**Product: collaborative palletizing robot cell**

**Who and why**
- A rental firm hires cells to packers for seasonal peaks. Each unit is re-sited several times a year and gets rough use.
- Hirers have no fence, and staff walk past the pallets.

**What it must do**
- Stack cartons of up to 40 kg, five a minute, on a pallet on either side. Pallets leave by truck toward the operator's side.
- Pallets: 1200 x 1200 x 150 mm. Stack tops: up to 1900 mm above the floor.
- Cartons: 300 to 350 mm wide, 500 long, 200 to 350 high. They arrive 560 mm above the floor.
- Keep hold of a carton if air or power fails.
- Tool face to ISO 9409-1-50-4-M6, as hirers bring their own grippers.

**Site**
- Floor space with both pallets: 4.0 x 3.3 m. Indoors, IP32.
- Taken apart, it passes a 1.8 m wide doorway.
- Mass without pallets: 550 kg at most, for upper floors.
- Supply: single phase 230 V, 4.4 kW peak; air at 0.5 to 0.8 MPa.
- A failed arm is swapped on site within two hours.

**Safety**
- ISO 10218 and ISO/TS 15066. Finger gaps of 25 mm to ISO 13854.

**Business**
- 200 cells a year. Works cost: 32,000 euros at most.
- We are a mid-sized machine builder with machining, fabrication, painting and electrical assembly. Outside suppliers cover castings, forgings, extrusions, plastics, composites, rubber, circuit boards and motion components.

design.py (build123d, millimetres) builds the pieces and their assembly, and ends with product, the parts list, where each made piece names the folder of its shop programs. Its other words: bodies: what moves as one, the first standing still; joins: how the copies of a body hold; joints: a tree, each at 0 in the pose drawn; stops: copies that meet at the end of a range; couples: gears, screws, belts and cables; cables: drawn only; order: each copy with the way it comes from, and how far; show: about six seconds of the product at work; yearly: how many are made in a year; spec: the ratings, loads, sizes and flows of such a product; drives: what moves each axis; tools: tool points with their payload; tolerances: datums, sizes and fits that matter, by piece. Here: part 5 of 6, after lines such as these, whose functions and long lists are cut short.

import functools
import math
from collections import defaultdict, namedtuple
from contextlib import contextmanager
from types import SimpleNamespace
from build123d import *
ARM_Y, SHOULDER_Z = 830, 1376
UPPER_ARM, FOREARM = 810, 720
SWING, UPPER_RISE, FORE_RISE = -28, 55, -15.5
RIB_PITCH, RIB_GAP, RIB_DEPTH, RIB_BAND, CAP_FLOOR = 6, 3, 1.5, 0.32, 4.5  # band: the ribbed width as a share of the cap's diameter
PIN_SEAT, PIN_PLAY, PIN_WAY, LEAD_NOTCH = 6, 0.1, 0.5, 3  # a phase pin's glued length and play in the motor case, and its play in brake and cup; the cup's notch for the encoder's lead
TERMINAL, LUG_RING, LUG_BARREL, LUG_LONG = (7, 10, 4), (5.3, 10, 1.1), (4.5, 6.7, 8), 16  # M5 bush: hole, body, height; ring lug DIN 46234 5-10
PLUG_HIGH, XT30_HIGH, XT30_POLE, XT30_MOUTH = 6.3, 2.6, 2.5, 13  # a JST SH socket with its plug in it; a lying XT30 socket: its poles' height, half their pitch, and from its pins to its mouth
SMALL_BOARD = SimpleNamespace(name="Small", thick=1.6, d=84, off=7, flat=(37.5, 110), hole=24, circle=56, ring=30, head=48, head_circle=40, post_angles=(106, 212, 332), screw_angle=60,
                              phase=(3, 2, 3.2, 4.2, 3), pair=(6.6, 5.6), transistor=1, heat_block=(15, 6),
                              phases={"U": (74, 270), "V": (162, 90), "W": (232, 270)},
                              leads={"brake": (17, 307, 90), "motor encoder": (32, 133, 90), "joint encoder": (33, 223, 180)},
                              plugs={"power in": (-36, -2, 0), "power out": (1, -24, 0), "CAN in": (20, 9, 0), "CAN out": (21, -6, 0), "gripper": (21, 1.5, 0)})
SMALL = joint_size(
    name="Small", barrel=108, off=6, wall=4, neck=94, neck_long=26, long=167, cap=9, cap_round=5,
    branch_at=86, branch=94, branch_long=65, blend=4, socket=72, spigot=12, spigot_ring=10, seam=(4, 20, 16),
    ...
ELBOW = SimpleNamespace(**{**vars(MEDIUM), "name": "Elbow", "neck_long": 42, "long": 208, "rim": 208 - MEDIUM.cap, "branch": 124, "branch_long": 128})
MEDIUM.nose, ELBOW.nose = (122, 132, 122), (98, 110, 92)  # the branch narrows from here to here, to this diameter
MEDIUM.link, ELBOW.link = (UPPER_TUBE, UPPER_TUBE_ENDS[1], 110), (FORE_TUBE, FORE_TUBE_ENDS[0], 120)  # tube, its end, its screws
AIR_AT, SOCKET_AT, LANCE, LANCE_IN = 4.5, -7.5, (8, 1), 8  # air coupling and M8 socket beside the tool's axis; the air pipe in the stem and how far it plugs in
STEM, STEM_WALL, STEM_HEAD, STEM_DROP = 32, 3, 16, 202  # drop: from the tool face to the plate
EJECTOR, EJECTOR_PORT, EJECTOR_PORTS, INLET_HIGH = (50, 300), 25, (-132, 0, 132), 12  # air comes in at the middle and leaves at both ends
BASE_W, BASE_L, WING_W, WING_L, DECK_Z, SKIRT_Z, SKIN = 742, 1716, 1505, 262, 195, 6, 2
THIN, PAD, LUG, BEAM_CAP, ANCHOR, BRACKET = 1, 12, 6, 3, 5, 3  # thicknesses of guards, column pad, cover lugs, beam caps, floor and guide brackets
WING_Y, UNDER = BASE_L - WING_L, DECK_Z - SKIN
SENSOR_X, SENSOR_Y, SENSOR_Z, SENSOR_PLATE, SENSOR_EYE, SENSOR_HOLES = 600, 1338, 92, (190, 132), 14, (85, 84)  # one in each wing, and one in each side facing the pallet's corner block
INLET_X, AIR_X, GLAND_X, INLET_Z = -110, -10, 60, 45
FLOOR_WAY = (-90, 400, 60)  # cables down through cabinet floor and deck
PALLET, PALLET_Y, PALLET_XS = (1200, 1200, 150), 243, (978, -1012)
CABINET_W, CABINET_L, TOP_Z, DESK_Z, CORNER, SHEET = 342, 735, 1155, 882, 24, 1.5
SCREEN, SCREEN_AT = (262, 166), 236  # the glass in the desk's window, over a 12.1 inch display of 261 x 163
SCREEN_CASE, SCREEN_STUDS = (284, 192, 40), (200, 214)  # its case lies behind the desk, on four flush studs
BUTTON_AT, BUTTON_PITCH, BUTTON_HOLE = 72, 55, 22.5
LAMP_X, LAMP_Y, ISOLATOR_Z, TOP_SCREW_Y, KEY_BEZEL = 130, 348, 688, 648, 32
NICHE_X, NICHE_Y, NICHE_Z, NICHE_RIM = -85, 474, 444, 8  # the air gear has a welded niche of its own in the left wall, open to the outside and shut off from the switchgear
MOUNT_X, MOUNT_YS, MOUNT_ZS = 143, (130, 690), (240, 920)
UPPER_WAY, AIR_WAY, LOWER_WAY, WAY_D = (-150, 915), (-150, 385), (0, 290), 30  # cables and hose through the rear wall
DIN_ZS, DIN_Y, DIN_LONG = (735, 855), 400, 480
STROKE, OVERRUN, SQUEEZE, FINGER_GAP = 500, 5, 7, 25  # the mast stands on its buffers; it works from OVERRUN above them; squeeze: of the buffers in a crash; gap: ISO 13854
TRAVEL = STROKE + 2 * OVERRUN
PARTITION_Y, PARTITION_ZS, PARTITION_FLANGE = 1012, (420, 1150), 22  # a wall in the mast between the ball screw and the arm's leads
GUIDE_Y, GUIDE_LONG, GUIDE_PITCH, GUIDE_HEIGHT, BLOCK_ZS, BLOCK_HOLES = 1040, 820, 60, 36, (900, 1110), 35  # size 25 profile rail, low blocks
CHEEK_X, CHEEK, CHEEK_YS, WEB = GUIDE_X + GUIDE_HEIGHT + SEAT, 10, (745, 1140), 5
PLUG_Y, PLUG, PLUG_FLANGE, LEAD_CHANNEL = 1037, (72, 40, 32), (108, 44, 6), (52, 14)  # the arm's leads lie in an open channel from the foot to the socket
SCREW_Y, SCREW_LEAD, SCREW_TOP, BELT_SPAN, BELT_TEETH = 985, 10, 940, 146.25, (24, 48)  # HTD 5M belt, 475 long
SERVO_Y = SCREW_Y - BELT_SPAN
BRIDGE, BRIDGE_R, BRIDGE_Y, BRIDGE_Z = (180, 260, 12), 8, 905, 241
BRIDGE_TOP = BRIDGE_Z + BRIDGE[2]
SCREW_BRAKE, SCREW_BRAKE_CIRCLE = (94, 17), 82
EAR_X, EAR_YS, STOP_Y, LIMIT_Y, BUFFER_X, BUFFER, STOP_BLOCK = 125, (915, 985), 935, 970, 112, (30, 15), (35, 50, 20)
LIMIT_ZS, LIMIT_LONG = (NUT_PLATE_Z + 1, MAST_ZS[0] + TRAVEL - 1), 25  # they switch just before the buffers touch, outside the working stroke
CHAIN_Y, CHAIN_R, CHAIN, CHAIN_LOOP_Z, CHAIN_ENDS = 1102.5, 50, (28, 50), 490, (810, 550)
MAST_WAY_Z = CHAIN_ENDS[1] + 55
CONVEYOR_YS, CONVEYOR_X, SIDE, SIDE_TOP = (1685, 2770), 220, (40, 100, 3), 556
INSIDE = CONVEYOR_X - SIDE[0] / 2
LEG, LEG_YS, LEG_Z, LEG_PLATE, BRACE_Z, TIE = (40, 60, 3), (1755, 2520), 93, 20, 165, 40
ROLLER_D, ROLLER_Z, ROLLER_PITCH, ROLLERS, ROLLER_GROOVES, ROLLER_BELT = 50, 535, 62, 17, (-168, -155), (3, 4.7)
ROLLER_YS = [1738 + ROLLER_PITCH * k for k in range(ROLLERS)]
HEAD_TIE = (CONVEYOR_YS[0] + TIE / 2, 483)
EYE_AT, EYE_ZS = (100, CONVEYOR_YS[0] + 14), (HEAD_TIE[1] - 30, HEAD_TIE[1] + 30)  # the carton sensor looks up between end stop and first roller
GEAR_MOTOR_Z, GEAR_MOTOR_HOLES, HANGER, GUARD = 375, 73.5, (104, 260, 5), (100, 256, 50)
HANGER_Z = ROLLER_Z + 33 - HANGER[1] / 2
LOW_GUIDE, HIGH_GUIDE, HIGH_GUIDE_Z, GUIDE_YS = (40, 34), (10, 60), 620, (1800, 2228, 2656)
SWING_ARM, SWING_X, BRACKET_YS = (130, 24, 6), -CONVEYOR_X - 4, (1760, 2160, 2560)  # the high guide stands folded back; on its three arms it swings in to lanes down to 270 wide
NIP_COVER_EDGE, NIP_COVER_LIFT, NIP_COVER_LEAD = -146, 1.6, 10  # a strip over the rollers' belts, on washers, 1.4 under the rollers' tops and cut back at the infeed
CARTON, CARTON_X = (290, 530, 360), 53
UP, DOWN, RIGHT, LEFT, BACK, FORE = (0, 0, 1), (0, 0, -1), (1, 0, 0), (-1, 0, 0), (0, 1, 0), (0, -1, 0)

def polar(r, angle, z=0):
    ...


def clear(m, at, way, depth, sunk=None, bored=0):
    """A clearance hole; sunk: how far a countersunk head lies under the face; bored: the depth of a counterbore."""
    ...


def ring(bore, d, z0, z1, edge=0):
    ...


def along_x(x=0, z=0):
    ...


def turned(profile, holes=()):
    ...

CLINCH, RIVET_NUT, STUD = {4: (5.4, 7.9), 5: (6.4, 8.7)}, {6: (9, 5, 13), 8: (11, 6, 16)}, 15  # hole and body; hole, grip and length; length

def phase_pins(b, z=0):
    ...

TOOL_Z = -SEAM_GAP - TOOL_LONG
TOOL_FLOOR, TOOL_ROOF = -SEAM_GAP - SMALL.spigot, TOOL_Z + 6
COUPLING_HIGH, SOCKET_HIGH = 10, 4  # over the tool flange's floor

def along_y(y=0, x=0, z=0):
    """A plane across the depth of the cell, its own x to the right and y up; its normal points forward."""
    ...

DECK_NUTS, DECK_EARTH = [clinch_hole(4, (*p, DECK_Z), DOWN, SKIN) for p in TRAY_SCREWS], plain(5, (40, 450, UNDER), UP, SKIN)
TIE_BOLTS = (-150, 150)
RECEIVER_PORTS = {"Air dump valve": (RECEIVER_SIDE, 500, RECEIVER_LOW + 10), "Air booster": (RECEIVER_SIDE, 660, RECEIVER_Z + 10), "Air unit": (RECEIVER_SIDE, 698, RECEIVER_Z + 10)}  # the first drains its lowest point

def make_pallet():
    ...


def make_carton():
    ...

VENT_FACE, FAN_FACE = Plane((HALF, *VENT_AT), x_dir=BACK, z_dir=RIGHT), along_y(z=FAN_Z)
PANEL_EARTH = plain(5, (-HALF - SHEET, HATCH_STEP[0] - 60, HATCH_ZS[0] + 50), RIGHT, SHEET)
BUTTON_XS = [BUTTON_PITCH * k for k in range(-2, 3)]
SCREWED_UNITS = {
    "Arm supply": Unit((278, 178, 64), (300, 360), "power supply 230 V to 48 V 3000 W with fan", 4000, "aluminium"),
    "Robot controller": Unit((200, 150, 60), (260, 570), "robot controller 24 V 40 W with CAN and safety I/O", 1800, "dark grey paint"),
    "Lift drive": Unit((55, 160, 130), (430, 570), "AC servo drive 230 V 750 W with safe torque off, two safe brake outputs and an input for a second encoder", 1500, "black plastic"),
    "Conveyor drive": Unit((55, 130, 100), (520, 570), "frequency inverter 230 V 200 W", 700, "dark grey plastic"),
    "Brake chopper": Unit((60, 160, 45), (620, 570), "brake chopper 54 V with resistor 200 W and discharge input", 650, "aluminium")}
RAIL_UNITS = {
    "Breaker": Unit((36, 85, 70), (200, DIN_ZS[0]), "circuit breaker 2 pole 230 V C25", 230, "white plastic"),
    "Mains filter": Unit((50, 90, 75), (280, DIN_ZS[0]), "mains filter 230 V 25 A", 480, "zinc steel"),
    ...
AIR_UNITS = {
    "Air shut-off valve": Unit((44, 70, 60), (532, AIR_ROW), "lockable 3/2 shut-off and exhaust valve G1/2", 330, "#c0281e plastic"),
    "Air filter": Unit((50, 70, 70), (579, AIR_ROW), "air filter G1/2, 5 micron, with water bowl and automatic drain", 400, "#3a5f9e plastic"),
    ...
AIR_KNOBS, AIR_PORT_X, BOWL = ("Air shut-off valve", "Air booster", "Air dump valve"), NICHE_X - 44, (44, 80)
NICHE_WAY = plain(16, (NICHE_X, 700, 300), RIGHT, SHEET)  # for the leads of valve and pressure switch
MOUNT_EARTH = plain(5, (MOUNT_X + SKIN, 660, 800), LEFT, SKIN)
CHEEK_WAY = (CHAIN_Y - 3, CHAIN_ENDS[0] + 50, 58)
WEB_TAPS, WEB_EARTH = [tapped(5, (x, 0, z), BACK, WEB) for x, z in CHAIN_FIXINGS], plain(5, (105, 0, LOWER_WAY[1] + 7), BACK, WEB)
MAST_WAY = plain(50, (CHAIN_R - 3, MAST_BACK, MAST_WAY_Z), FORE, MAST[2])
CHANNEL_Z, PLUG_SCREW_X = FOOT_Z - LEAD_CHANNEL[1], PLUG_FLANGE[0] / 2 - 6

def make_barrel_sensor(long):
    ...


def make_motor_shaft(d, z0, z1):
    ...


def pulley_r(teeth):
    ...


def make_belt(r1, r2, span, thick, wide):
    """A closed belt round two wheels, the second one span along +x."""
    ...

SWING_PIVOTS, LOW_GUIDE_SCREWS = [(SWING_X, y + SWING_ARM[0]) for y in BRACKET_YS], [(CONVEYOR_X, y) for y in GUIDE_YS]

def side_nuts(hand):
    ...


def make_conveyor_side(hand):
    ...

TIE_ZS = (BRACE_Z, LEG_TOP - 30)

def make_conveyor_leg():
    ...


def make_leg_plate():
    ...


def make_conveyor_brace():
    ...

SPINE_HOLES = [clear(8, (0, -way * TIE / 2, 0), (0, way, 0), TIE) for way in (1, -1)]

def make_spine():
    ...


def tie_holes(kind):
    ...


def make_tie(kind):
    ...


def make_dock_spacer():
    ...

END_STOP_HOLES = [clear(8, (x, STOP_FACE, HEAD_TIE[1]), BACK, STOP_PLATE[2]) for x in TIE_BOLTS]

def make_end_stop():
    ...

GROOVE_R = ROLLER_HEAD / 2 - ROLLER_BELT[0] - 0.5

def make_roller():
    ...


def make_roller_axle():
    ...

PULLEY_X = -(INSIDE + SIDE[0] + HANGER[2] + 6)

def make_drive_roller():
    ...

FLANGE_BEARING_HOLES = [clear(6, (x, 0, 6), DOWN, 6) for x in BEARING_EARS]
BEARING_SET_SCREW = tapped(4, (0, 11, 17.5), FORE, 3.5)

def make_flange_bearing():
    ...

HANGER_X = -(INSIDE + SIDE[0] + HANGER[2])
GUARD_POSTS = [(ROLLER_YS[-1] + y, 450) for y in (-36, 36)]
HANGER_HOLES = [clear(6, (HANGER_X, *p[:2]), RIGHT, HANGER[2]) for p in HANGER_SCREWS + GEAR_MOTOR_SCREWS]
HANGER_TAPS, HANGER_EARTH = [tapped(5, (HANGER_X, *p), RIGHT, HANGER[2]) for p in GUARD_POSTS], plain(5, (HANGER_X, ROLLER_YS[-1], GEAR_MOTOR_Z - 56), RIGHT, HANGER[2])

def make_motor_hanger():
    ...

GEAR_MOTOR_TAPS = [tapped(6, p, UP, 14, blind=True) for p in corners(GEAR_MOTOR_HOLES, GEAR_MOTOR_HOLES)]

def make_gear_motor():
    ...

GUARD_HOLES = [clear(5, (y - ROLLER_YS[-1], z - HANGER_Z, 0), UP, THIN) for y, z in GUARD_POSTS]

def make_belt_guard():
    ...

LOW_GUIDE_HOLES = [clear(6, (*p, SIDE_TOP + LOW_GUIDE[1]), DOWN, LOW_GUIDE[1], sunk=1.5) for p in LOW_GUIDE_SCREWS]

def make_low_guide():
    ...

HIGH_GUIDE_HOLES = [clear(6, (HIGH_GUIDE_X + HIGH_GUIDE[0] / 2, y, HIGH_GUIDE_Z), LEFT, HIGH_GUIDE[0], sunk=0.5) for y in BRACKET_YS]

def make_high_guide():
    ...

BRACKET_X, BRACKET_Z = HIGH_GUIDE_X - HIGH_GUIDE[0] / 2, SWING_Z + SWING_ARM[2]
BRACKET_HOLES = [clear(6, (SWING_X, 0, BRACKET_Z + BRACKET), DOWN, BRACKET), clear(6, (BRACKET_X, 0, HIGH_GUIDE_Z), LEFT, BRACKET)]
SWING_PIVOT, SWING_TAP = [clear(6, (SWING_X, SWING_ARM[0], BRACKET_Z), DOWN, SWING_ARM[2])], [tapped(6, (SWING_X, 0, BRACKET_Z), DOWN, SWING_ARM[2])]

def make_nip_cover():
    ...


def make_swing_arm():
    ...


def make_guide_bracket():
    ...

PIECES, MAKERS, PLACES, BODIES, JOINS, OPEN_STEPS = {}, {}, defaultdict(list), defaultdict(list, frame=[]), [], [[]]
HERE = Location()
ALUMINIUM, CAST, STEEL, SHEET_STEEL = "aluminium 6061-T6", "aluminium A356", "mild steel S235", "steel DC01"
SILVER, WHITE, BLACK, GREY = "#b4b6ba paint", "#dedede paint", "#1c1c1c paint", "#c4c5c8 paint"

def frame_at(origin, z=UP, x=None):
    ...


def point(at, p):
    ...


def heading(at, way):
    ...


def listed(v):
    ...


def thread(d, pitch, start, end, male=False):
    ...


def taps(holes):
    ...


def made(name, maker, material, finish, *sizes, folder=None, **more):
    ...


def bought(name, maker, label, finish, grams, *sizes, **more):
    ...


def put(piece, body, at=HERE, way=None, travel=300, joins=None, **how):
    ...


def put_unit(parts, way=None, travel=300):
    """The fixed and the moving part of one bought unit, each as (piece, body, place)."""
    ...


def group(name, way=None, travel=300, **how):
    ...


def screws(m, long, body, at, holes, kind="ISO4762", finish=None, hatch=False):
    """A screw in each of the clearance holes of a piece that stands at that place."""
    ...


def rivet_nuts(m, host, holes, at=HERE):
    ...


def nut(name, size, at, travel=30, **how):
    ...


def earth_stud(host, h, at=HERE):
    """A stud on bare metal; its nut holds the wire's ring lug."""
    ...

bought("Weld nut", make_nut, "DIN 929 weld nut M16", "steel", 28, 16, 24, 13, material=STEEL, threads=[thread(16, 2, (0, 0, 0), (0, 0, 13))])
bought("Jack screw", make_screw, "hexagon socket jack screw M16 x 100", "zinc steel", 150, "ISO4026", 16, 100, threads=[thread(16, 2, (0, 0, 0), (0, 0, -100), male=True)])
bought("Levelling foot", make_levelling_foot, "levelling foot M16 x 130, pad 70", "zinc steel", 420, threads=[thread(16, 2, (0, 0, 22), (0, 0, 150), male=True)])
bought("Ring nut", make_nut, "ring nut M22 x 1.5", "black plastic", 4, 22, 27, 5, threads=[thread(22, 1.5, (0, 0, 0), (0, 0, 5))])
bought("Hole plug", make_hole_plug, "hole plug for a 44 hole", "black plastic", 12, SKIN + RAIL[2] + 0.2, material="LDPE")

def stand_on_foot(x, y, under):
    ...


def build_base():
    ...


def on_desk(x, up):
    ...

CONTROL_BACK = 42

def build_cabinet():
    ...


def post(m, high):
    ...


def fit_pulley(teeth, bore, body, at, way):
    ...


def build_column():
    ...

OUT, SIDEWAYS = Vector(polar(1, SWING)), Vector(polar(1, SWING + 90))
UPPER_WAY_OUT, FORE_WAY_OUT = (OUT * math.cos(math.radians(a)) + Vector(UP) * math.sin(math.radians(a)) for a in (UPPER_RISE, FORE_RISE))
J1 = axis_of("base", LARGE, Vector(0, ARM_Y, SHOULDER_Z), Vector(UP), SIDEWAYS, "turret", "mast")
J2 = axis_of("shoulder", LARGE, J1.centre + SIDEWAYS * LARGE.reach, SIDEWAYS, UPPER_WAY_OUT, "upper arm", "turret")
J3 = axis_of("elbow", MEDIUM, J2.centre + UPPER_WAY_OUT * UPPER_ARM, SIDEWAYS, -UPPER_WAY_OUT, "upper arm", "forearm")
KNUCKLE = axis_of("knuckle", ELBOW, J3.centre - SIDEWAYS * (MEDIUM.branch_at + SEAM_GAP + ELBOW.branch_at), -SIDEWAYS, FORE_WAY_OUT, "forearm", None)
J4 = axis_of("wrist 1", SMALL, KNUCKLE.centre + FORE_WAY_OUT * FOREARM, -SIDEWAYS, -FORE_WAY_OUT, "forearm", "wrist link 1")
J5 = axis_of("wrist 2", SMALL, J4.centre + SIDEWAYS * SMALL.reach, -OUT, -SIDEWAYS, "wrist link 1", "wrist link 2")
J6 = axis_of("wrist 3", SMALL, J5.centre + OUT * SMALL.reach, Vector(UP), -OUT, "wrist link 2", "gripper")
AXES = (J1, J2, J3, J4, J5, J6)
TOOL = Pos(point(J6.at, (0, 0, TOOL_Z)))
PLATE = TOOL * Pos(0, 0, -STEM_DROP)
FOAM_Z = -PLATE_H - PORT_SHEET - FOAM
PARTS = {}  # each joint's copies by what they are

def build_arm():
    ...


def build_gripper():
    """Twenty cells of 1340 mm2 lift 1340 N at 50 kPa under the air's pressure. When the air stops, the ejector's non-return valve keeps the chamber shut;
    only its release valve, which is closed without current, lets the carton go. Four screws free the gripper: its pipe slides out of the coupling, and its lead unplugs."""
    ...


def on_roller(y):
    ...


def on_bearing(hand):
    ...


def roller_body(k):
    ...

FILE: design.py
GEAR_MOTOR = frame_at((HANGER_X + HANGER[2], ROLLER_YS[-1], GEAR_MOTOR_Z), RIGHT, BACK)


def build_conveyor():
    for name, maker in (("Conveyor leg", make_conveyor_leg), ("Leg plate", make_leg_plate), ("Conveyor brace", make_conveyor_brace), ("End stop", make_end_stop), ("Motor hanger", make_motor_hanger), ("Guide bracket", make_guide_bracket),
                        ("Swing arm", make_swing_arm)):
        made(name, maker, STEEL, GREY)
    for name, kind in (("Cross tie", "plain"), ("Head tie", "head"), ("Docking tie", "dock")):
        made(name, make_tie, ALUMINIUM, GREY, kind)
    idler, pillow, motor = "conveyor roller 50 with poly-V head, ball bearings and sprung axle", "flange bearing unit, bore 15", "gear motor 230 V 120 W, 15:1, 8 N m at 95 rpm"
    bought("Roller", make_roller, idler, "#151515 plastic", 480)
    bought("Roller axle", make_roller_axle, idler, "steel", 370)
    bought("Drive roller", make_drive_roller, "conveyor drive roller 50 with poly-V head and 15 shaft", "#151515 plastic", 1300)
    bought("Flange bearing", make_flange_bearing, pillow, "zinc steel", 70)
    bought("Flange bearing inner ring", turned, pillow, "steel", 30, ring(15, 22, 0, 21, 0.3), [BEARING_SET_SCREW], threads=taps([BEARING_SET_SCREW]))
    bought("Roller belt", make_belt, "elastic poly-V belt 2 PJ 236", "black rubber", 4, GROOVE_R, GROOVE_R, ROLLER_PITCH, *ROLLER_BELT, material="rubber EPDM")  # without its ribs
    bought("Conveyor belt", make_belt, "toothed belt HTD 5M, 440 x 15", "black rubber", 28, pulley_r(24), pulley_r(24), ROLLER_Z - GEAR_MOTOR_Z, 2, 15, material="rubber CR")
    bought("Conveyor gear motor", make_gear_motor, motor, "#b9bbbe paint", 4500, threads=taps(GEAR_MOTOR_TAPS))
    bought("Conveyor motor shaft", make_motor_shaft, motor, "steel", 100, 15, -HANGER[2] - 28, 39.9)
    ties = [(LEG_YS[0], TIE_ZS[0]), (LEG_YS[1], TIE_ZS[0]), (LEG_YS[1], TIE_ZS[1]), HEAD_TIE]

    def side_frame(hand, name):
        with group(f"{name.lower()} conveyor frame", (hand, 0, 0), 100):  # MIG fillet welds
            side = put(made(f"{name} conveyor side", make_conveyor_side, STEEL, GREY, hand), "frame")
            rivet_nuts(6, side, side_nuts(hand))
            legs = [put("Conveyor leg", "frame", frame_at((hand * CONVEYOR_X, y, 0), UP, (hand, 0, 0)), DOWN, 30, {side: "weld"}) for y in LEG_YS]
            put("Conveyor brace", "frame", Pos(hand * CONVEYOR_X, 0, BRACE_Z), (hand, 0, 0), 60, dict.fromkeys(legs, "weld"))
            for leg, y in zip(legs, LEG_YS):
                put("Leg plate", "frame", Pos(hand * CONVEYOR_X, y, 0), DOWN, 20, {leg: "weld"})
            for y in LEG_YS:
                stand_on_foot(hand * CONVEYOR_X, y, LEG_Z - LEG_PLATE)
            at = on_bearing(hand)
            put_unit([("Flange bearing", "frame", at), ("Flange bearing inner ring", "drive roller", at)], (-hand, 0, 0), 30)
            screws(6, 20, "frame", at, FLANGE_BEARING_HOLES, "ISO7380", "zinc steel")

    def tie_screws(hand):
        screws(8, 20, "frame", HERE, [clear(8, (hand * (INSIDE + SIDE[2]), *p), (-hand, 0, 0), SIDE[2]) for p in ties])

    with group("conveyor", BACK, 100):
        side_frame(-1, "Left")
        for piece, p in zip(("Docking tie", "Cross tie", "Cross tie", "Head tie"), ties):
            put(piece, "frame", Pos(0, *p), RIGHT, 30)
        tie_screws(-1)
        put(made("Conveyor spine", make_spine, ALUMINIUM, GREY), "frame", Pos(0, 0, BRACE_Z), DOWN, 50)
        for p, h in zip(ties, SPINE_HOLES):
            screws(8, 60, "frame", Pos(0, *p), [h])
        for k, y in enumerate(ROLLER_YS[:-1]):
            put_unit([("Roller", roller_body(k), on_roller(y)), ("Roller axle", "frame", on_roller(y))], RIGHT, 30)
        put("Drive roller", "drive roller", on_roller(ROLLER_YS[-1]), RIGHT, 110)
        for k, y in enumerate(ROLLER_YS[:-1]):
            put("Roller belt", "frame", on_roller(y) * Pos(0, 0, ROLLER_GROOVES[k % 2]), in_place="threaded")  # slipped over each pair as the rollers go in
        side_frame(1, "Right")
        tie_screws(1)
        for hand in (-1, 1):
            screws(4, 4, "drive roller", on_bearing(hand), [BEARING_SET_SCREW._replace(at=(0, 7.5 + 4, 17.5))], "ISO4026")
        with group("motor hanger", LEFT, 50):
            earth_stud(put("Motor hanger", "frame"), HANGER_EARTH)
        screws(6, 16, "frame", HERE, HANGER_HOLES[:2], "ISO7380", "zinc steel")
        put_unit([("Conveyor gear motor", "frame", GEAR_MOTOR), ("Conveyor motor shaft", "conveyor rotor", GEAR_MOTOR)], RIGHT, 50)
        screws(6, 16, "frame", HERE, HANGER_HOLES[2:], "ISO7380", "zinc steel")
        for body, z in (("conveyor rotor", GEAR_MOTOR_Z), ("drive roller", ROLLER_Z)):
            fit_pulley(24, 15, body, frame_at((PULLEY_X - 22, ROLLER_YS[-1], z), RIGHT, BACK), LEFT)
        put("Conveyor belt", "frame", frame_at((PULLEY_X - 11, ROLLER_YS[-1], GEAR_MOTOR_Z), RIGHT, UP), in_place="threaded")
        for p in GUARD_POSTS:
            put(post(5, GUARD[2]), "frame", frame_at((HANGER_X, *p), LEFT), LEFT, 20)
        guard = frame_at((HANGER_X - GUARD[2] - THIN, ROLLER_YS[-1], HANGER_Z), RIGHT, BACK)
        put(made("Belt guard", make_belt_guard, SHEET_STEEL, WHITE), "frame", guard, LEFT, 70)
        screws(5, 10, "frame", guard, GUARD_HOLES, "ISO7380", "zinc steel")
        put(made("Low guide", make_low_guide, "HDPE", "#3d5a24 plastic"), "frame", HERE, UP, 30)
        screws(6, 45, "frame", HERE, LOW_GUIDE_HOLES)
        for p in SWING_PIVOTS:
            put(bought("Washer M6", turned, "ISO7089 M6", "zinc steel", None, ring(6.4, 12, 0, NIP_COVER_LIFT)), "frame", Pos(*p, SIDE_TOP), UP, 10)
        put(made("Nip cover", make_nip_cover, SHEET_STEEL, BLACK), "frame", HERE, UP, 30)
        for y in BRACKET_YS:  # the screws at both ends of each arm clamp the guide's setting
            put("Swing arm", "frame", Pos(0, y, 0), UP, 30)
            screws(6, 20, "frame", Pos(0, y, 0), SWING_PIVOT, "ISO7380", "zinc steel")
            put("Guide bracket", "frame", Pos(0, y, 0), UP, 30)
            screws(6, 8, "frame", Pos(0, y, 0), BRACKET_HOLES[:1], "ISO7380", "zinc steel")
        put(made("High guide", make_high_guide, "HDPE", "#3d5a24 plastic"), "frame", HERE, RIGHT, 30)
        screws(6, 20, "frame", HERE, HIGH_GUIDE_HOLES, finish="zinc steel")
        for y in BRACKET_YS:
            nut("Guide nut, thread lock", "ISO4032 M6", frame_at((BRACKET_X - BRACKET, y, HIGH_GUIDE_Z), LEFT))
        put("End stop", "frame", HERE, FORE, 30)
        screws(8, 20, "frame", HERE, END_STOP_HOLES, "ISO7380", "zinc steel")
        long = EYE_ZS[1] - EYE_ZS[0]
        put(bought("Carton sensor", make_barrel_sensor, "photoelectric carton sensor M12 24 V, range 100", "nickel", 30, long, threads=[thread(12, 1, (0, 0, 0), (0, 0, -long), male=True)]), "frame", Pos(*EYE_AT, EYE_ZS[1]), DOWN, 70)
        for way in (UP, DOWN):
            nut("Sensor nut", "ISO4035 M12x1", frame_at((*EYE_AT, HEAD_TIE[1] + way[2] * TIE / 2), way, RIGHT))
    for x in TIE_BOLTS:
        put(made("Docking spacer", make_dock_spacer, ALUMINIUM, "aluminium"), "frame", frame_at((x, BASE_L, BRACE_Z), BACK), UP, 40)
    screws(8, 80, "frame", Pos(0, *ties[0]), tie_holes("dock")[2:4])
    bought("Pallet", make_pallet, "plastic pallet 1200 x 1200 x 150", "#6cc3d5 plastic", 14000, material="HDPE", prop=True)
    for k, x in enumerate(PALLET_XS):
        put("Pallet", f"pallet {k + 1}", Pos(x, PALLET_Y + PALLET[1] / 2, 0), FORE, 1500)
    put(bought("Carton", make_carton, "filled carton 290 x 530 x 360", "#c9a385 paint", 15000, material="card", prop=True), "carton", Pos(CARTON_X, CONVEYOR_YS[0] + CARTON[1] / 2, ROLLER_Z + ROLLER_D / 2), UP, 100)


build_base()
build_column()
build_cabinet()
build_arm()
build_gripper()
build_conveyor()


# ================================================================ Cables and air
CABLES = []
HOSE, FEED_HOSE, LEAD_D, COILED_LEAD = 8, 12, 2.4, 2  # hoses 8 x 6 in the arm and 12 x 8 up to it
BEND_R = 3.05  # of every cable and hose, in diameters
WIRES = {"air": HOSE, "plus": 6, "minus": 6, "wrist plus": 3, "wrist minus": 3, "bus": LEAD_D}
COLOURS = {"air": "#2f7fd0 plastic", "plus": "red rubber", "minus": "black rubber", "wrist plus": "red rubber", "wrist minus": "black rubber", "bus": "#7a3f9d rubber"}
# Each line has a way of its own: its lane in the cable tubes of the three large joints and of the wrists, its place in the row beside a large joint's motor, and in the arm plate's channel
LANES = {"air": (4, 0), "plus": (-5, -10), "minus": (-5, 10), "wrist plus": (4, 7.5), "wrist minus": (4, -7.5), "bus": (-7, 0)}
WRIST_LANES = {"air": (-3.2, 0), "wrist plus": (-1.6, 5.6), "wrist minus": (1.6, 5.6), "bus": (0, -5.6)}  # x points to the board's flat
ROW = {"plus": 21, "wrist plus": 7.5, "air": 0, "wrist minus": -7.5, "bus": -13, "minus": -21}
CHANNEL = {"plus": -20, "minus": -13, "bus": -6, "air": 4, "wrist plus": 12, "wrist minus": 17}
HOSE_ROUND_THE_MOTOR = [(-15.6, 42.9, 118), (18, 38, 100), (49, 3.2, 86)]  # in a wrist, from under the board's flat to the branch
WRIST_DROP, COIL_R, COIL_RISES = 6, 6.2, (12, 6, 3, *[1.5] * 40, 3, 6, 12)  # how far past the board a wrist's supply wires go down; the gripper lead's coil, eight steps to a turn


def cable(d, finish, stations):
    """A cable along straight runs between (body, point) stations, with a bend of full radius at each."""
    bodies, p = [s[0] for s in stations], [Vector(s[1]) for s in stations]
    ways = [(b - a).normalized() for a, b in zip(p, p[1:])]
    through = [(bodies[0], p[0], ways[0])]
    for body, corner, before, after in zip(bodies[1:], p[1:], ways, ways[1:]):
        back = BEND_R * d * math.tan(math.radians(before.get_angle(after)) / 2)
        through += [(body, corner - before * back, before), (body, corner + after * back, after)]
    through.append((bodies[-1], p[-1], ways[-1]))
    apart = [t for t, before in zip(through, [None, *through]) if not before or (t[1] - before[1]).length > 0.3]
    CABLES.append({"d": d, "finish": finish, "through": [[body, listed(at), listed(way)] for body, at, way in apart]})


def in_housing(a, places):
    return [(a.housing, point(a.at, p)) for p in places]


def as_laid(a, kind):
    """The wrist's two wires change sides between base and shoulder."""
    return {"wrist plus": "wrist minus", "wrist minus": "wrist plus"}.get(kind, kind) if a is J1 else kind


def lane(a, kind):
    return tuple(Vector(WRIST_LANES[kind]).rotate(Axis.Z, SMALL_BOARD.flat[1]))[:2] if a.size is SMALL else LANES[as_laid(a, kind)]


def level(j, kind):
    """The height at which a line crosses the board."""
    if kind == "air":
        return j.long - CAP_FLOOR - HOSE / 2 - 0.5
    if kind in ("plus", "minus"):
        return j.board_top + TERMINAL[2] + LUG_BARREL[1] / 2 - 0.2
    return j.board_top + (XT30_HIGH if kind.startswith("wrist") and j is SMALL else PLUG_HIGH + BEND_R * LEAD_D)


def from_socket(j, x, y):
    return [(x, y, j.board_top), (x, y, level(j, "bus"))]


def from_board(j, kind, way):
    """Where a line starts on the board: "in" is toward the cable tube, "out" toward the branch. The hose, and the wrist's wires in the large joints, pass by."""
    plugs = j.board.plugs
    if kind == "bus":
        return from_socket(j, *plugs["CAN " + way][:2])
    if kind in ("plus", "minus"):
        x, y, _ = plugs[f"{kind} {way}"]
        return [(x + LUG_LONG, y, level(j, kind))]
    if kind != "air" and j is SMALL:
        x, y, _ = plugs["power " + way]
        return [(x + XT30_MOUTH, y + XT30_POLE * (1 if (kind == "wrist plus") == (way == "out") else -1), level(j, kind))]
    return []


def twisted(place, start, end):
    """A line's points in a bundle that turns evenly from one frame to another on the same axis."""
    to = start.inverse() * end
    angle = math.degrees(math.atan2(heading(to, RIGHT).Y, heading(to, RIGHT).X))
    count = math.ceil(abs(angle) / 24 + 0.01)
    return [point(start * Rot(0, 0, angle * k / count), (*place, to.position.Z * k / count)) for k in range(count + 1)]


def through_axis(a, kind, facing):
    """From the board down the cable tube. At the tube's mouth the lanes' x points the given way."""
    j, place = a.size, lane(a, kind)
    mouth_at = frame_at(point(a.at, (0, 0, j.hub_front - 3)), heading(a.at, UP), facing)
    lay = twisted(place, mouth_at, a.at * Pos(0, 0, j.spline_end))
    return in_housing(a, from_board(j, kind, "in") + [(*place, level(j, kind)), (*place, j.cup_end - 4)]) + [(a.output, p) for p in lay[::-1]]


def through_branch(a, kind, toward=None):
    """From a large joint's board down beside the motor and over the gear: to the next joint's cable tube, or into a link's tube."""
    j, y = a.size, ROW[as_laid(a, kind)]
    low = j.plate_end + j.flange + j.spline_screws[0] + 5
    turns = [(j.side, y, low), (j.side + 40, y, low), (j.side + 140, y, j.branch_at)]
    if toward:
        up, aside = LANES[kind]
        turns = [(j.side, y, low + 20 + up), (j.side + 32, -aside, j.branch_at + up)]
    return in_housing(a, from_board(j, kind, "out") + [(j.side, y, level(j, kind)), *turns])


def wrist_lane(a, kind, x, spread=1):
    """A line's place in a wrist's branch."""
    u, v = WRIST_LANES[kind]
    return (x, -spread * u, a.size.branch_at - spread * v)


def through_wrist(a, kind):
    """From a wrist's board to its branch. The hose turns down at the board's flat, where the barrel leaves room for its whole bend, and winds round the motor."""
    j = a.size
    if kind == "air":
        return in_housing(a, [(*HOSE_ROUND_THE_MOTOR[0][:2], level(j, kind)), *HOSE_ROUND_THE_MOTOR])
    start = from_board(j, kind, "out")
    y = start[-1][1]
    x = j.side if kind == "bus" else math.sqrt((j.board.d / 2) ** 2 - y ** 2) - j.board.off + WRIST_DROP
    outer = kind == "wrist minus"
    end = wrist_lane(a, kind, j.branch_long - (4 if outer else 8))
    return in_housing(a, start + [(x, y, level(j, kind)), (x, y, end[2] + (15 if outer else 18)), end])


def arm_runs(kind):
    """The run to each joint that this line goes to, from the one before it.
    Half a turn of a joint takes 3 of a line's length, and the bends in the branch give more than 10 as they open out."""
    x, up = -CHANNEL[kind], through_axis(J1, kind, LEFT)[::-1]
    y, low = up[0][1].Y, CHANNEL_Z + HOSE / 2 + 0.5
    yield [("mast", p) for p in ((x, PLUG_Y - PLUG[1] / 2, low + 8), (x, PLUG_Y - 40, low + 8), (x, PLUG_Y - 80, low), (x, y, low), (x, y, low + 32))] + up
    yield through_branch(J1, kind, J2) + through_axis(J2, kind, UP)[::-1]
    ends = [a.at * Location(along_x(250, a.size.branch_at)) for a in (J2, J3)]
    half_turn = [point(ends[0] * Rot(0, 0, 45 * k), (ROW[kind], 0, (UPPER_ARM - 500) * k / 4)) for k in range(5)]
    yield through_branch(J2, kind) + [("upper arm", p) for p in half_turn] + through_branch(J3, kind)[::-1]
    if kind in ("plus", "minus"):
        return
    (up, aside), (cos, sin, _) = LANES[kind], polar(1, SMALL_BOARD.flat[1])
    knuckle = [point(KNUCKLE.at, (x, aside, ELBOW.branch_at + up)) for x in (-up, 60)]
    half_turn = [point(KNUCKLE.at * Location(along_x(z=ELBOW.branch_at)) * Rot(0, 0, 45 * k), (aside, up, 120 + 60 * k)) for k in range(5)]
    forearm = [("forearm", p) for p in knuckle + half_turn] + in_housing(J4, [wrist_lane(J4, kind, x, spread) for x, spread in ((240, 3), (90, 1))])
    yield through_axis(J3, kind, -FORE_WAY_OUT) + forearm + through_wrist(J4, kind)[::-1]
    for a, after in ((J4, J5), (J5, J6)):
        yield through_axis(a, kind, heading(after.at, (0, -cos, sin))) + through_wrist(after, kind)[::-1]


def round_the_rim(j, plug, r, z):
    """A brake's or encoder's lead: straight out, up past the board's rim and over into its socket. It passes no closed hole."""
    b, (socket, angle, _) = j.board, j.board.leads[plug]
    way = Vector(polar(1, angle))
    rim = max(math.sqrt((b.d / 2 + 1.6) ** 2 - (b.off * way.Y) ** 2) - b.off * way.X, r + BEND_R * LEAD_D)
    return [polar(r, angle, z), polar(rim, angle, z), polar(rim, angle, level(j, "bus")), *from_socket(j, *polar(socket, angle)[:2])[::-1]]

def wire_arm():
    j, at_tool = SMALL, lambda x, z: ("gripper", J6.at.position + Vector(x, 0, z))
    for kind, d in WIRES.items():
        runs = list(arm_runs(kind))
        if kind == "air":  # in the last joint it runs on the axis, and the coupling swivels on it
            top = in_housing(J6, [(*lane(J6, kind), level(j, kind)), (*lane(J6, kind), j.cup_end - 5), (0, 0, j.cup_end - 17)])
            runs = [sum(runs, []) + top + [at_tool(0, 14), at_tool(AIR_AT, TOOL_FLOOR + COUPLING_HIGH + 5.5), at_tool(AIR_AT, TOOL_FLOOR + COUPLING_HIGH)]]
        elif kind.startswith("wrist"):
            runs = [sum(runs[:4], []), *runs[4:]]
        for run in runs:
            cable(d, COLOURS[kind], run)
    # The gripper's lead is a coil round the hose, which winds one turn on or off as the last joint turns
    top = heading(J6.at, lane(J6, "bus"))
    start = math.degrees(math.atan2(top.Y, top.X))
    sweep = (180 - start) % 360 + 5 * 360
    coil = [J6.at.position + Vector(polar(COIL_R, start + sweep * k / len(COIL_RISES), j.cup_end - 17 - sum(COIL_RISES[:k]))) for k in range(len(COIL_RISES) + 1)]
    cable(COILED_LEAD, "grey rubber", in_housing(J6, from_socket(j, *j.board.plugs["gripper"][:2]) + [(*lane(J6, "bus"), level(j, "bus"))])
          + [(J6.housing if k < len(coil) / 2 else "gripper", p) for k, p in enumerate(coil)] + [at_tool(-COIL_R, j.hub_front - 3), at_tool(SOCKET_AT, TOOL_FLOOR + SOCKET_HIGH)])
    coil = [("gripper", TOOL * Pos(*polar(11.3, 180 + 45 * k, -25 - 6 * k))) for k in range(25)]  # 100 of slack, wound round the air pipe
    cable(3, "grey rubber", [at_tool(SOCKET_AT, TOOL_ROOF + 4), at_tool(SOCKET_AT, TOOL_Z - 10), *[(body, at.position) for body, at in coil], at_tool(SOCKET_AT, TOOL_Z - STEM_DROP + INLET_HIGH)])
    for a in AXES:
        j, b = a.size, a.size.board
        for x, y, _ in phase_pins(b):
            cable(b.phase[0] - PIN_PLAY, "orange rubber", in_housing(a, [(x, y, j.stack_end + j.turns), (x, y, j.case_end - PIN_SEAT)]))
        for plug, finish, *start in (("brake", "black rubber", j.brake[0] / 2, j.brake_end - 4), ("motor encoder", "grey rubber", b.head / 2, j.cup_end - 6), ("joint encoder", "grey rubber", b.head / 2, j.cup_end + 2)):
            cable(LEAD_D, finish, in_housing(a, round_the_rim(j, plug, *start)))


def terminal(name, k):
    u = {**SCREWED_UNITS, **RAIL_UNITS}[name]
    across = max(2, u.size[0] // 14)
    return (MOUNT_X - u.size[2], u.at[0] + ((k % across + 0.5) / across - 0.5) * u.size[0], u.at[1] + 8 - 12 * (k // across))


def wire_cell():
    used = defaultdict(int)

    def leave(name):
        used[name] += 1
        at = terminal(name, used[name] - 1)
        return [at, (-26 - 4 * (len(CABLES) % 12), *at[1:])]

    def link(d, finish, start, end):
        ends = [leave(e) if isinstance(e, str) else e for e in (start, end)]
        cable(d, finish, [p if isinstance(p, tuple) and p[0] == "mast" else ("frame", p) for p in ends[0] + ends[1][::-1]])

    def behind(at, deep, more=40):
        return [point(at, (0, 0, -deep)), point(at, (0, 0, -deep - more))]

    def on_stud(h, more, y=0):
        return [Vector(h.at) + Vector(0, y) + Vector(h.way) * out for out in (STUD, STUD + more)]

    def under_deck(k, *rest):
        x, y, _ = Vector(FLOOR_WAY[:2]) + Vector(polar(17 * (k < 8), 45 * k))
        return [*rest, (x, y + 90, INLET_Z), (x, y, INLET_Z), (x, y, 290)]

    def down_the_column(chain_y, in_mast, outside, level):
        """From the arm's socket down behind the mast's partition, through its grommet, the chain and the cheek's grommet."""
        y, u, z, drop = CHAIN_Y + chain_y, MAST_WAY.at[0] + in_mast, CHEEK_WAY[1] + level, PARTITION_Y + 12
        loop = [(across, y, CHAIN_LOOP_Z - down) for across, down, _ in (polar(CHAIN_R / math.cos(math.pi / 12), 15 + 30 * n) for n in range(6))]
        in_the_mast = [(1.5 * in_mast, drop, z) for z in (CHANNEL_Z - PLUG[2], PARTITION_ZS[1] - 30)] + [(u, drop, MAST_WAY_Z + 100), (u, drop, MAST_WAY_Z), (u, y, MAST_WAY_Z), (CHAIN_R, y, CHAIN_ENDS[1] - 5)]
        return [("mast", p) for p in in_the_mast] + loop + [(-CHAIN_R, y, z), (outside, y, z)]

    def port(name, end, x=AIR_PORT_X, y=None):
        u = AIR_UNITS[name]
        return (x, y or u.at[0], u.at[1] + end * u.size[1] / 2)

    isolator, rear = Location(along_y(z=ISOLATOR_Z)), lambda x, y: (x, BASE_L + y, INLET_Z)
    mains, low, signal, earth, plus, minus = "black rubber", "#2a55a0 rubber", "grey rubber", "#9acd32 rubber", COLOURS["plus"], COLOURS["minus"]
    link(10, mains, under_deck(4, rear(INLET_X + 3, -6), rear(INLET_X + 3, -140)), behind(isolator * Pos(-5, 0, 0), 60, 70))
    link(8, mains, behind(isolator * Pos(5, 0, 0), 60, 50), "Breaker")
    for d, finish, start, end in ((8, mains, "Breaker", "Mains filter"), (8, mains, "Mains filter", "First contactor"), (8, mains, "Second contactor", "Drive breaker"), (8, mains, "First contactor", "Second contactor"),
                                  (8, mains, "Second contactor", "Arm supply"), (6, mains, "Drive breaker", "Lift drive"), (6, mains, "Drive breaker", "Conveyor drive"), (8, mains, "Mains filter", "Control breaker"),
                                  (6, mains, "Control breaker", "Control supply"), (7, plus, "Arm supply", "Rail contactor"), (7, plus, "Rail contactor", "Brake chopper"), (7, minus, "Arm supply", "Brake chopper"),
                                  (7, plus, "Brake chopper", "Arm breaker"), (7, plus, "Brake chopper", "Wrist breaker"),
                                  (5, low, "Control supply", "Terminal block"), (4, low, "Terminal block", "Release supply"), (4, low, "Release supply", "Robot controller"), (4, low, "Release supply", "Brake chopper"),
                                  (4, low, "Terminal block", "Programmable controller"), (4, low, "Terminal block", "Safety relay"),
                                  (4, low, "Safety relay", "First contactor"), (4, low, "Safety relay", "Second contactor"), (4, low, "Safety relay", "Rail contactor"),
                                  (6, signal, "Safety relay", "Robot controller"), (6, signal, "Safety relay", "Lift drive"), (4, signal, "Safety relay", "Programmable controller"),
                                  (4, signal, "Robot controller", "Lift drive"), (4, signal, "Robot controller", "Programmable controller"),
                                  (4, signal, "Programmable controller", "Conveyor drive")):
        link(d, finish, start, end)
    column_stud = on_stud(WEB_EARTH, 18, CHEEK_YS[0])
    for run in (under_deck(5, rear(INLET_X - 7, -6), rear(INLET_X - 7, -140)), on_stud(MOUNT_EARTH, 120), on_stud(DECK_EARTH, 25) + [(-20, DECK_EARTH.at[1], 260)], on_stud(PANEL_EARTH, 40),
                column_stud + [(0, y, column_stud[1].Z) for y in (column_stud[1].Y, CABINET_L - 50)]):
        link(4, earth, run, "Terminal block")
    link(4, earth, on_stud(HANGER_EARTH, 40), [point(GEAR_MOTOR, (0, -46 - out, 210)) for out in (0, 20)])
    for x, units in zip(BUTTON_XS, (("Robot controller", "Release supply", "Rail contactor", "Brake chopper"), ("Release supply",), ("Safety relay",), ("Programmable controller",), ("Safety relay",))):
        for k, unit in enumerate(units):
            link(4, signal, behind(on_desk(x + 4.5 * (k - (len(units) - 1) / 2), BUTTON_AT), CONTROL_BACK, 30) + [(min(x, -20) + 5 * k, 150, 800 - x / 5)], unit)
    link(6, signal, behind(on_desk(0, SCREEN_AT), SHEET + SCREEN_CASE[2]), "Robot controller")
    for sx in (-1, 1):
        link(4, signal, behind(Pos(sx * LAMP_X, LAMP_Y, TOP_Z), 25, 60), "Programmable controller")
        eye = (sx * SENSOR_X, WING_Y + 50, SENSOR_Z + SENSOR_EYE)
        link(4, signal, under_deck(2 + sx, eye, (eye[0], eye[1] + 40, eye[2]), (sx * 330, eye[1] + 40, INLET_Z), (-60 + 20 * sx, eye[1] + 40, INLET_Z)), "Programmable controller")
        eye = (sx * (BASE_W / 2 - 50), SENSOR_Y, SENSOR_Z + SENSOR_EYE)
        link(4, signal, under_deck(2 if sx > 0 else 8, eye, (sx * 290, *eye[1:]), (sx * 290, SENSOR_Y - 40, INLET_Z), (-60 + 30 * sx, SENSOR_Y - 40, INLET_Z)), "Programmable controller")
    link(4, low, behind(Location(FAN_FACE), 40), "Terminal block")
    hose, feed = COLOURS["air"], port("Air shut-off valve", -1, AIR_PORT_X + 20)
    link(FEED_HOSE, hose, [rear(AIR_X, -30), rear(AIR_X, -200), (feed[0], 900, 66)], [feed, (*feed[:2], 66)])
    link(HOSE, hose, [port("Air pressure switch", -1)], [port("Air booster", 1, y=AIR_UNITS["Air pressure switch"].at[0])])
    for (name, (x, y, z)), d in zip(RECEIVER_PORTS.items(), (HOSE, HOSE, FEED_HOSE)):
        link(d, hose, [(x, y, z), (AIR_PORT_X, y, z)], [port(name, -1, y=y)])
    bowl, outlet = Vector(port("Air filter", -1)) - Vector(0, 0, BOWL[1]), Vector(port("Air dump valve", -1, AIR_PORT_X - 11))
    for start in (bowl, outlet):  # both drains end over the floor
        link(6, "black plastic", [start], [(start.X, start.Y, SKIRT_Z + 9)])
    for side, name in ((1, "Air unit"), (-1, "Air pressure switch")):
        x, y, z = NICHE_X - 16, NICHE_WAY.at[1] + 1.6 * side, NICHE_WAY.at[2]
        end = port(name, -1, x)
        link(3, signal, [end, (x, end[1], end[2] - 16), (x, y, z + 18), (x, y, z), (-50, y, z), (-50, y, DIN_ZS[0] - 60)], "Programmable controller")
    # The conveyor's two cables are tied along its frame
    below, beside, past = BRACE_Z - TIE / 2 - 4, INSIDE - 4, LEG_YS[0] + TIE
    to_gland = lambda dx, k: under_deck(k, (GLAND_X + dx, past, below), (GLAND_X + dx, past, INLET_Z), rear(GLAND_X + dx, -140))
    end, leg, high = point(GEAR_MOTOR, (0, 0, 270)), LEG_YS[1] - TIE / 2 - 5, TIE_ZS[1] - TIE / 2 - 4
    link(6, mains, [point(GEAR_MOTOR, (0, 0, 245)), end, (end.X, LEG_YS[1], high), (-beside, leg, high), (-beside, leg, BRACE_Z), (-beside, past, below + 4)] + to_gland(2.5, 6), "Conveyor drive")
    leg, high = LEG_YS[0] - TIE / 2 - 4, EYE_ZS[0] - 14
    link(4, signal, [(*EYE_AT, EYE_ZS[0]), (*EYE_AT, high), (beside, leg, high), (beside, leg, below - 4)] + to_gland(-3, 7), "Programmable controller")
    for x, d, finish in ((-5, 8, "orange rubber"), (5, 6, "#3c8a3c rubber")):
        link(d, finish, [(x, SERVO_Y - 40, LOWER_WAY[1]), (x, CABINET_L - 50, LOWER_WAY[1])], "Lift drive")
    level, way = BRIDGE_Z - SCREW_BRAKE[1] / 2, LOWER_WAY[1] - 7
    link(4, low, [Vector(0, SCREW_Y) + Vector(polar(SCREW_BRAKE[0] / 2, 235, level)), (-70, 900, level), (-105, 880, level), (-105, 860, way), (-105, 765, way), (0, 765, way), (0, CABINET_L - 50, way)], "Lift drive")
    for k, z in enumerate(LIMIT_ZS):
        x, way_x, way_z = -EAR_X - 2 - LIMIT_LONG, UPPER_WAY[0] - 7.5, UPPER_WAY[1] + 1 - 4 * k
        link(3, signal, [(x, LIMIT_Y, z), (x - 12, LIMIT_Y, z), (x - 12, 820 - 20 * k, z), (x - 12, 820 - 20 * k, way_z), (way_x, 770, way_z), (way_x, CABINET_L - 60, way_z)], "Lift drive")
    for kind, d, source, *lanes, (x, z) in (("wrist plus", 3, "Wrist breaker", -18.5, -15.5, -152, 0, (5.5, -3.5)), ("wrist minus", 3, "Brake chopper", -14.5, -12, -152, 7, (6, 0)),
                                            ("bus", 5, "Robot controller", -9.5, -7.5, -152, 14, (4.5, 4.5)), ("plus", 6, "Arm breaker", -3, -1.5, -160, 8, (-2.5, 1)),
                                            ("minus", 6, "Brake chopper", 4, 5, -160, 0, (-2, -5.5))):
        run, x, z = down_the_column(*lanes), UPPER_WAY[0] + x, UPPER_WAY[1] + z
        link(d, COLOURS[kind], run + [(lanes[2], 1060, run[-1][2]), (lanes[2], 1000, UPPER_WAY[1] + lanes[3] - 6), (x, 800, z), (x, CABINET_L - 70, z)], source)
    run, (x, z), valve = down_the_column(14, 14.3, -157, -8), AIR_WAY, AIR_UNITS["Air unit"]
    link(FEED_HOSE, hose, run + [(-157, 1050, run[-1][2]), (x, 860, 640), (x, 860, z)], [(x, valve.at[0] + valve.size[0] / 2, z)])
    way = LOWER_WAY[1] - 6  # the screw's encoder
    link(3, signal, [(6, SCREW_Y - 40, way), (60, SCREW_Y - 40, way), (60, 765, way), (5.5, 765, way), (5.5, CABINET_L - 50, way)], "Lift drive")


wire_arm()
wire_cell()


# ================================================================ Axes
def hinge(name, on, moves, at, axis, **more):
    return {"name": name, "type": "hinge", "on": on, "moves": moves, "at": listed(at), "axis": listed(axis), **more}


# The base's range has its middle on the conveyor, so that both pallets are a quarter turn away
BEND, CARTON_DROP = UPPER_RISE - FORE_RISE, ROLLER_Z + ROLLER_D / 2 - PALLET[2]
RANGES = ((-90 - SWING, 270 - SWING), (-90 - UPPER_RISE, 270 - UPPER_RISE), (BEND - 160, BEND + 160), (-180, 180), (-180, 180), (-360, 360))
LINKS = ("mast", "turret", "upper arm", "forearm", "wrist link 1", "wrist link 2", "gripper")
TURNS_ABOUT = (UP, -SIDEWAYS, -SIDEWAYS, -SIDEWAYS, OUT, UP)
JOINTS = [{"name": "lift", "type": "slide", "on": "frame", "moves": "mast", "at": [0, GUIDE_Y, BLOCK_ZS[0]], "axis": [0, 0, 1], "range": [0, TRAVEL]},
          hinge("lift screw", "frame", "lift screw", (0, SCREW_Y, BRIDGE_TOP + 20), UP), hinge("lift rotor", "frame", "lift rotor", (0, SERVO_Y, BRIDGE_TOP + 20), UP),
          *[hinge(a.name, LINKS[k], LINKS[k + 1], point(a.at, (0, 0, a.size.bearing_end - a.size.bearing[2] / 2)), TURNS_ABOUT[k], range=list(RANGES[k])) for k, a in enumerate(AXES)],
          *[hinge(a.name + " rotor", a.housing, a.name + " rotor", point(a.at, (0, 0, a.size.stack)), TURNS_ABOUT[k]) for k, a in enumerate(AXES)],
          hinge("conveyor", "frame", "drive roller", (0, ROLLER_YS[-1], ROLLER_Z), RIGHT), hinge("conveyor rotor", "frame", "conveyor rotor", GEAR_MOTOR.position, RIGHT),
          *[hinge(roller_body(k), "frame", roller_body(k), (0, y, ROLLER_Z), RIGHT) for k, y in enumerate(ROLLER_YS[:-1])],
          {"name": "carton", "type": "turn-slide", "on": "frame", "moves": "carton", "at": [0, ARM_Y, ROLLER_Z], "axis": [0, 0, 1], "range": {"slide": [-CARTON_DROP, STROKE], "turn": [-90, 0]},
           "after": {"carton.slide": STROKE, "carton.turn": -90}, "loose": True},
          *[{"name": f"pallet {k + 1}", "type": "slide", "on": "frame", "moves": f"pallet {k + 1}", "at": [x, PALLET_Y, 0], "axis": [0, -1, 0], "range": [0, 1500], "loose": True} for k, x in enumerate(PALLET_XS)]]
ROLLER_COPIES = [f"Roller-{k + 1}" for k in range(ROLLERS - 1)] + ["Drive roller-1"]
COUPLES = [{"follows": "lift screw", "drive": "lift", "ratio": -360 / SCREW_LEAD, "between": ["Ball screw-1", "Ball nut-1"], "unit": True},
           {"follows": "lift rotor", "drive": "lift screw", "between": ["Pulley 24T bore 19-1", "Pulley 48T bore 14-1"], "belt": "Lift belt-1"},
           *[{"follows": a.name + " rotor", "drive": a.name, "ratio": a.size.ratio * (1 if k < 2 else -1), "between": [PARTS[a.name]["wave generator"], PARTS[a.name]["flexspline"]], "unit": True} for k, a in enumerate(AXES)],
           {"follows": "conveyor rotor", "drive": "conveyor", "between": ["Pulley 24T bore 15-1", "Pulley 24T bore 15-2"], "belt": "Conveyor belt-1"},
           *[{"follows": roller_body(k), "drive": roller_body(k + 1).replace("drive roller", "conveyor"), "between": ROLLER_COPIES[k:k + 2], "belt": f"Roller belt-{k + 1}"} for k in range(ROLLERS - 2, -1, -1)]]


def reach_to(x, y, z, lift, twist=0, tilt=0):
    """The axes' values that put the foam's face at that place, level, with the plate turned by twist."""
    aside, lift = (J6.centre - J1.centre).dot(SIDEWAYS), lift + OVERRUN
    out = math.sqrt(x * x + (y - ARM_Y) ** 2 - aside ** 2)
    swing = math.degrees(math.atan2(y - ARM_Y, x) - math.atan2(aside, out)) - SWING
    run, rise = out - SMALL.reach, z + J6.centre.Z - PLATE.position.Z - FOAM_Z - lift - SHOULDER_Z
    far = math.hypot(run, rise)
    upper = math.degrees(math.atan2(rise, run) + math.acos((far ** 2 + UPPER_ARM ** 2 - FOREARM ** 2) / (2 * far * UPPER_ARM))) - UPPER_RISE
    elbow = BEND - math.degrees(math.acos((far ** 2 - UPPER_ARM ** 2 - FOREARM ** 2) / (2 * UPPER_ARM * FOREARM)))
    return {"lift": lift, **{a.name: round(v, 1) for a, v in zip(AXES, (swing, upper, elbow, -upper - elbow, tilt, twist - swing))}}


def carry(turned_by, raised, lift):
    """The carton on its way round the column, with the gripper on its top."""
    place = Vector(CARTON_X, CONVEYOR_YS[0] + CARTON[1] / 2 - ARM_Y).rotate(Axis.Z, turned_by)
    return {**reach_to(place.X, place.Y + ARM_Y, CARTON_TOP + raised, lift, turned_by), "carton.slide": raised, "carton.turn": turned_by}


CARTON_TOP = ROLLER_Z + ROLLER_D / 2 + CARTON[2] + 0.5
SHOW = [{"move": {**reach_to(CARTON_X, CONVEYOR_YS[0] + CARTON[1] / 2, CARTON_TOP + 350, 0, 0, 20), "conveyor": 720}, "seconds": 1.5}, {"move": carry(0, 0, 0), "seconds": 0.9},
        {"move": carry(0, STROKE, STROKE), "seconds": 1.1}, {"move": carry(-90, STROKE, STROKE), "seconds": 1.3},
        *[{"move": carry(-90, STROKE - (STROKE + CARTON_DROP) * k / 5, STROKE * (5 - k) / 5), "seconds": 0.32, "steady": True} for k in range(1, 6)]]


@functools.cache
def shape_of(piece):
    maker, *sizes = MAKERS[piece]
    return maker(*sizes)


def copies(piece):
    return [at * shape_of(piece) for at in PLACES[piece]]


if __name__ == "__main__":
    assembly = Compound(children=[
        *copies("Weld nut"),  # Weld nut
        *copies("Jack screw"),  # Jack screw
        *copies("Levelling foot"),  # Levelling foot
        *copies("Ring nut"),  # Ring nut
        *copies("Hole plug"),  # Hole plug
        *copies("Beam sleeve"),  # Beam sleeve
        *copies("Base rail"),  # Base rail
        *copies("Cross tube"),  # Cross tube
        *copies("Column pad"),  # Column pad
        *copies("Castor plate"),  # Castor plate
        *copies("Cover lug"),  # Cover lug
        *copies("Beam cap"),  # Beam cap
        *copies("Floor bracket"),  # Floor bracket
        *copies("Bracket cheek"),  # Bracket cheek
        *copies("Deck"),  # Deck
        *copies("Wing"),  # Wing
        *copies("Wing end"),  # Wing end
        *copies("Front cover"),  # Front cover
        *copies("Sensor plate"),  # Sensor plate
        *copies("Rivet nut M8"),  # Rivet nut M8
        *copies("Rivet nut M6"),  # Rivet nut M6
        *copies("Clinch nut M4"),  # Clinch nut M4
        *copies("Earth stud"),  # Earth stud
        *copies("Earth nut"),  # Earth nut
        *copies("Foot lock nut"),  # Foot lock nut
        *copies("Air receiver"),  # Air receiver
        *copies("Cap screw M6x16, thread lock"),  # Cap screw M6x16, thread lock
        *copies("Button screw M5x10, thread lock"),  # Button screw M5x10, thread lock
        *copies("Pallet sensor"),  # Pallet sensor
        *copies("Left side beam"),  # Left side beam
        *copies("Beam nut strip"),  # Beam nut strip
        *copies("Button screw M10x20, thread lock"),  # Button screw M10x20, thread lock
        *copies("Right side beam"),  # Right side beam
        *copies("Button screw M4x8, thread lock"),  # Button screw M4x8, thread lock
        *copies("Deck tray"),  # Deck tray
        *copies("Inner tray"),  # Inner tray
        *copies("Mains inlet"),  # Mains inlet
        *copies("Cap screw M4x10, thread lock"),  # Cap screw M4x10, thread lock
        *copies("Air inlet"),  # Air inlet
        *copies("Cable gland"),  # Cable gland
        *copies("Sole plate"),  # Sole plate
        *copies("Cheek"),  # Cheek
        *copies("Column web"),  # Column web
        *copies("Mast"),  # Mast
        *copies("Mast lug"),  # Mast lug
        *copies("Nut plate"),  # Nut plate
        *copies("Nut carrier"),  # Nut carrier
        *copies("Block seat"),  # Block seat
        *copies("Block shim"),  # Block shim
        *copies("Cable partition"),  # Cable partition
        *copies("Side cover"),  # Side cover
        *copies("Rear cover"),  # Rear cover
        *copies("Column lid"),  # Column lid
        *copies("Lid wiper"),  # Lid wiper
        *copies("Plug cover"),  # Plug cover
        *copies("Arm plate"),  # Arm plate
        *copies("Drive bridge"),  # Drive bridge
        *copies("Bridge post"),  # Bridge post
        *copies("Stop block"),  # Stop block
        *copies("Servo plate"),  # Servo plate
        *copies("Screw brake"),  # Screw brake
        *copies("Screw brake disc"),  # Screw brake disc
        *copies("Screw encoder"),  # Screw encoder
        *copies("Screw magnet ring"),  # Screw magnet ring
        *copies("Guide rail"),  # Guide rail
        *copies("Guide block"),  # Guide block
        *copies("Ball screw"),  # Ball screw
        *copies("Ball nut"),  # Ball nut
        *copies("Screw bearing unit"),  # Screw bearing unit
        *copies("Screw bearing sleeve"),  # Screw bearing sleeve
        *copies("Screw lock nut"),  # Screw lock nut
        *copies("Lift servo"),  # Lift servo
        *copies("Lift servo shaft"),  # Lift servo shaft
        *copies("Lift belt"),  # Lift belt
        *copies("Buffer"),  # Buffer
        *copies("Limit switch"),  # Limit switch
        *copies("Cap screw M6x20, thread lock"),  # Cap screw M6x20, thread lock
        *copies("Spring pin 6x14"),  # Spring pin 6x14
        *copies("Rail nut strip"),  # Rail nut strip
        *copies("Clinch nut M5"),  # Clinch nut M5
        *copies("Countersunk screw M5x12, thread lock"),  # Countersunk screw M5x12, thread lock
        *copies("Cap screw M10x30, thread lock"),  # Cap screw M10x30, thread lock
        *copies("Grommet 50"),  # Grommet 50
        *copies("Cap screw M6x25, thread lock"),  # Cap screw M6x25, thread lock
        *copies("Cap screw M6x22, thread lock"),  # Cap screw M6x22, thread lock
        *copies("Nut roller"),  # Nut roller
        *copies("Shoulder screw, thread lock"),  # Shoulder screw, thread lock
        *copies("Cap screw M6x30, thread lock"),  # Cap screw M6x30, thread lock
        *copies("Key for shaft 14"),  # Key for shaft 14
        *copies("Cap screw M5x20, thread lock"),  # Cap screw M5x20, thread lock
        *copies("Pulley 24T bore 19"),  # Pulley 24T bore 19
        *copies("Key for shaft 19"),  # Key for shaft 19
        *copies("Set screw M5x8, thread lock"),  # Set screw M5x8, thread lock
        *copies("Pulley 48T bore 14"),  # Pulley 48T bore 14
        *copies("Set screw M5x25, thread lock"),  # Set screw M5x25, thread lock
        *copies("Cap screw M8x25, thread lock"),  # Cap screw M8x25, thread lock
        *copies("Countersunk screw M8x30, thread lock"),  # Countersunk screw M8x30, thread lock
        *copies("Sensor nut"),  # Sensor nut
        *copies("Grommet 58"),  # Grommet 58
        *copies("Cable chain"),  # Cable chain
        *copies("Cable chain moving end"),  # Cable chain moving end
        *copies("Cap screw M5x10, thread lock"),  # Cap screw M5x10, thread lock
        *copies("Standoff M5x30"),  # Standoff M5x30
        *copies("Cap screw M10x25, thread lock"),  # Cap screw M10x25, thread lock
        *copies("Arm socket"),  # Arm socket
        *copies("Cap screw M4x12, thread lock"),  # Cap screw M4x12, thread lock
        *copies("Cabinet floor"),  # Cabinet floor
        *copies("Right wall"),  # Right wall
        *copies("Left wall"),  # Left wall
        *copies("Cabinet back"),  # Cabinet back
        *copies("Cabinet front"),  # Cabinet front
        *copies("Desk"),  # Desk
        *copies("Mounting plate"),  # Mounting plate
        *copies("Service panel"),  # Service panel
        *copies("Air niche"),  # Air niche
        *copies("Screen stud"),  # Screen stud
        *copies("Button screw M5x6, thread lock"),  # Button screw M5x6, thread lock
        *copies("Grommet 30"),  # Grommet 30
        *copies("Touchscreen"),  # Touchscreen
        *copies("Screen nut, thread lock"),  # Screen nut, thread lock
        *copies("Key switch"),  # Key switch
        *copies("White button"),  # White button
        *copies("Blue button"),  # Blue button
        *copies("Green button"),  # Green button
        *copies("Emergency stop button"),  # Emergency stop button
        *copies("Signal lamp"),  # Signal lamp
        *copies("Isolator"),  # Isolator
        *copies("Vent grille"),  # Vent grille
        *copies("Fan"),  # Fan
        *copies("Grommet 16"),  # Grommet 16
        *copies("Air shut-off valve"),  # Air shut-off valve
        *copies("Cap screw M4x8, thread lock"),  # Cap screw M4x8, thread lock
        *copies("Air filter"),  # Air filter
        *copies("Air pressure switch"),  # Air pressure switch
        *copies("Air check valve"),  # Air check valve
        *copies("Air unit"),  # Air unit
        *copies("Air booster"),  # Air booster
        *copies("Air dump valve"),  # Air dump valve
        *copies("Grommet 60"),  # Grommet 60
        *copies("Arm supply"),  # Arm supply
        *copies("Robot controller"),  # Robot controller
        *copies("Lift drive"),  # Lift drive
        *copies("Conveyor drive"),  # Conveyor drive
        *copies("Brake chopper"),  # Brake chopper
        *copies("DIN rail"),  # DIN rail
        *copies("Breaker"),  # Breaker
        *copies("Mains filter"),  # Mains filter
        *copies("First contactor"),  # First contactor
        *copies("Second contactor"),  # Second contactor
        *copies("Drive breaker"),  # Drive breaker
        *copies("Terminal block"),  # Terminal block
        *copies("Button screw M4x6, thread lock"),  # Button screw M4x6, thread lock
        *copies("Control supply"),  # Control supply
        *copies("Control breaker"),  # Control breaker
        *copies("Release supply"),  # Release supply
        *copies("Programmable controller"),  # Programmable controller
        *copies("Safety relay"),  # Safety relay
        *copies("Rail contactor"),  # Rail contactor
        *copies("Arm breaker"),  # Arm breaker
        *copies("Wrist breaker"),  # Wrist breaker
        *copies("Large housing"),  # Large housing
        *copies("Large clamp ring"),  # Large clamp ring
        *copies("Large heat block"),  # Large heat block
        *copies("Large gap pad"),  # Large gap pad
        *copies("Large cap"),  # Large cap
        *copies("Large seam band"),  # Large seam band
        *copies("Large output flange"),  # Large output flange
        *copies("Large hub"),  # Large hub
        *copies("Large cable tube"),  # Large cable tube
        *copies("Large bearing plate"),  # Large bearing plate
        *copies("Large motor case"),  # Large motor case
        *copies("Large encoder cup"),  # Large encoder cup
        *copies("Large rotor shaft"),  # Large rotor shaft
        *copies("Large drive board"),  # Large drive board
        *copies("Large phase pin"),  # Large phase pin
        *copies("Large phase socket"),  # Large phase socket
        *copies("Large circular spline"),  # Large circular spline
        *copies("Large flexspline"),  # Large flexspline
        *copies("Large wave generator"),  # Large wave generator
        *copies("Large output bearing inner ring"),  # Large output bearing inner ring
        *copies("Large rotor bearing inner ring"),  # Large rotor bearing inner ring
        *copies("Large output bearing outer ring"),  # Large output bearing outer ring
        *copies("Large rotor bearing outer ring"),  # Large rotor bearing outer ring
        *copies("Large lip seal"),  # Large lip seal
        *copies("Large inner lip seal"),  # Large inner lip seal
        *copies("Large friction shim"),  # Large friction shim
        *copies("Large stator"),  # Large stator
        *copies("Large rotor"),  # Large rotor
        *copies("Large wave washer"),  # Large wave washer
        *copies("Large brake"),  # Large brake
        *copies("Large brake disc"),  # Large brake disc
        *copies("Large support bush"),  # Large support bush
        *copies("Large motor encoder"),  # Large motor encoder
        *copies("Large motor encoder ring"),  # Large motor encoder ring
        *copies("Large joint encoder"),  # Large joint encoder
        *copies("Large joint encoder ring"),  # Large joint encoder ring
        *copies("Medium housing"),  # Medium housing
        *copies("Medium clamp ring"),  # Medium clamp ring
        *copies("Medium cap"),  # Medium cap
        *copies("Medium seam band"),  # Medium seam band
        *copies("Medium output flange"),  # Medium output flange
        *copies("Medium hub"),  # Medium hub
        *copies("Medium cable tube"),  # Medium cable tube
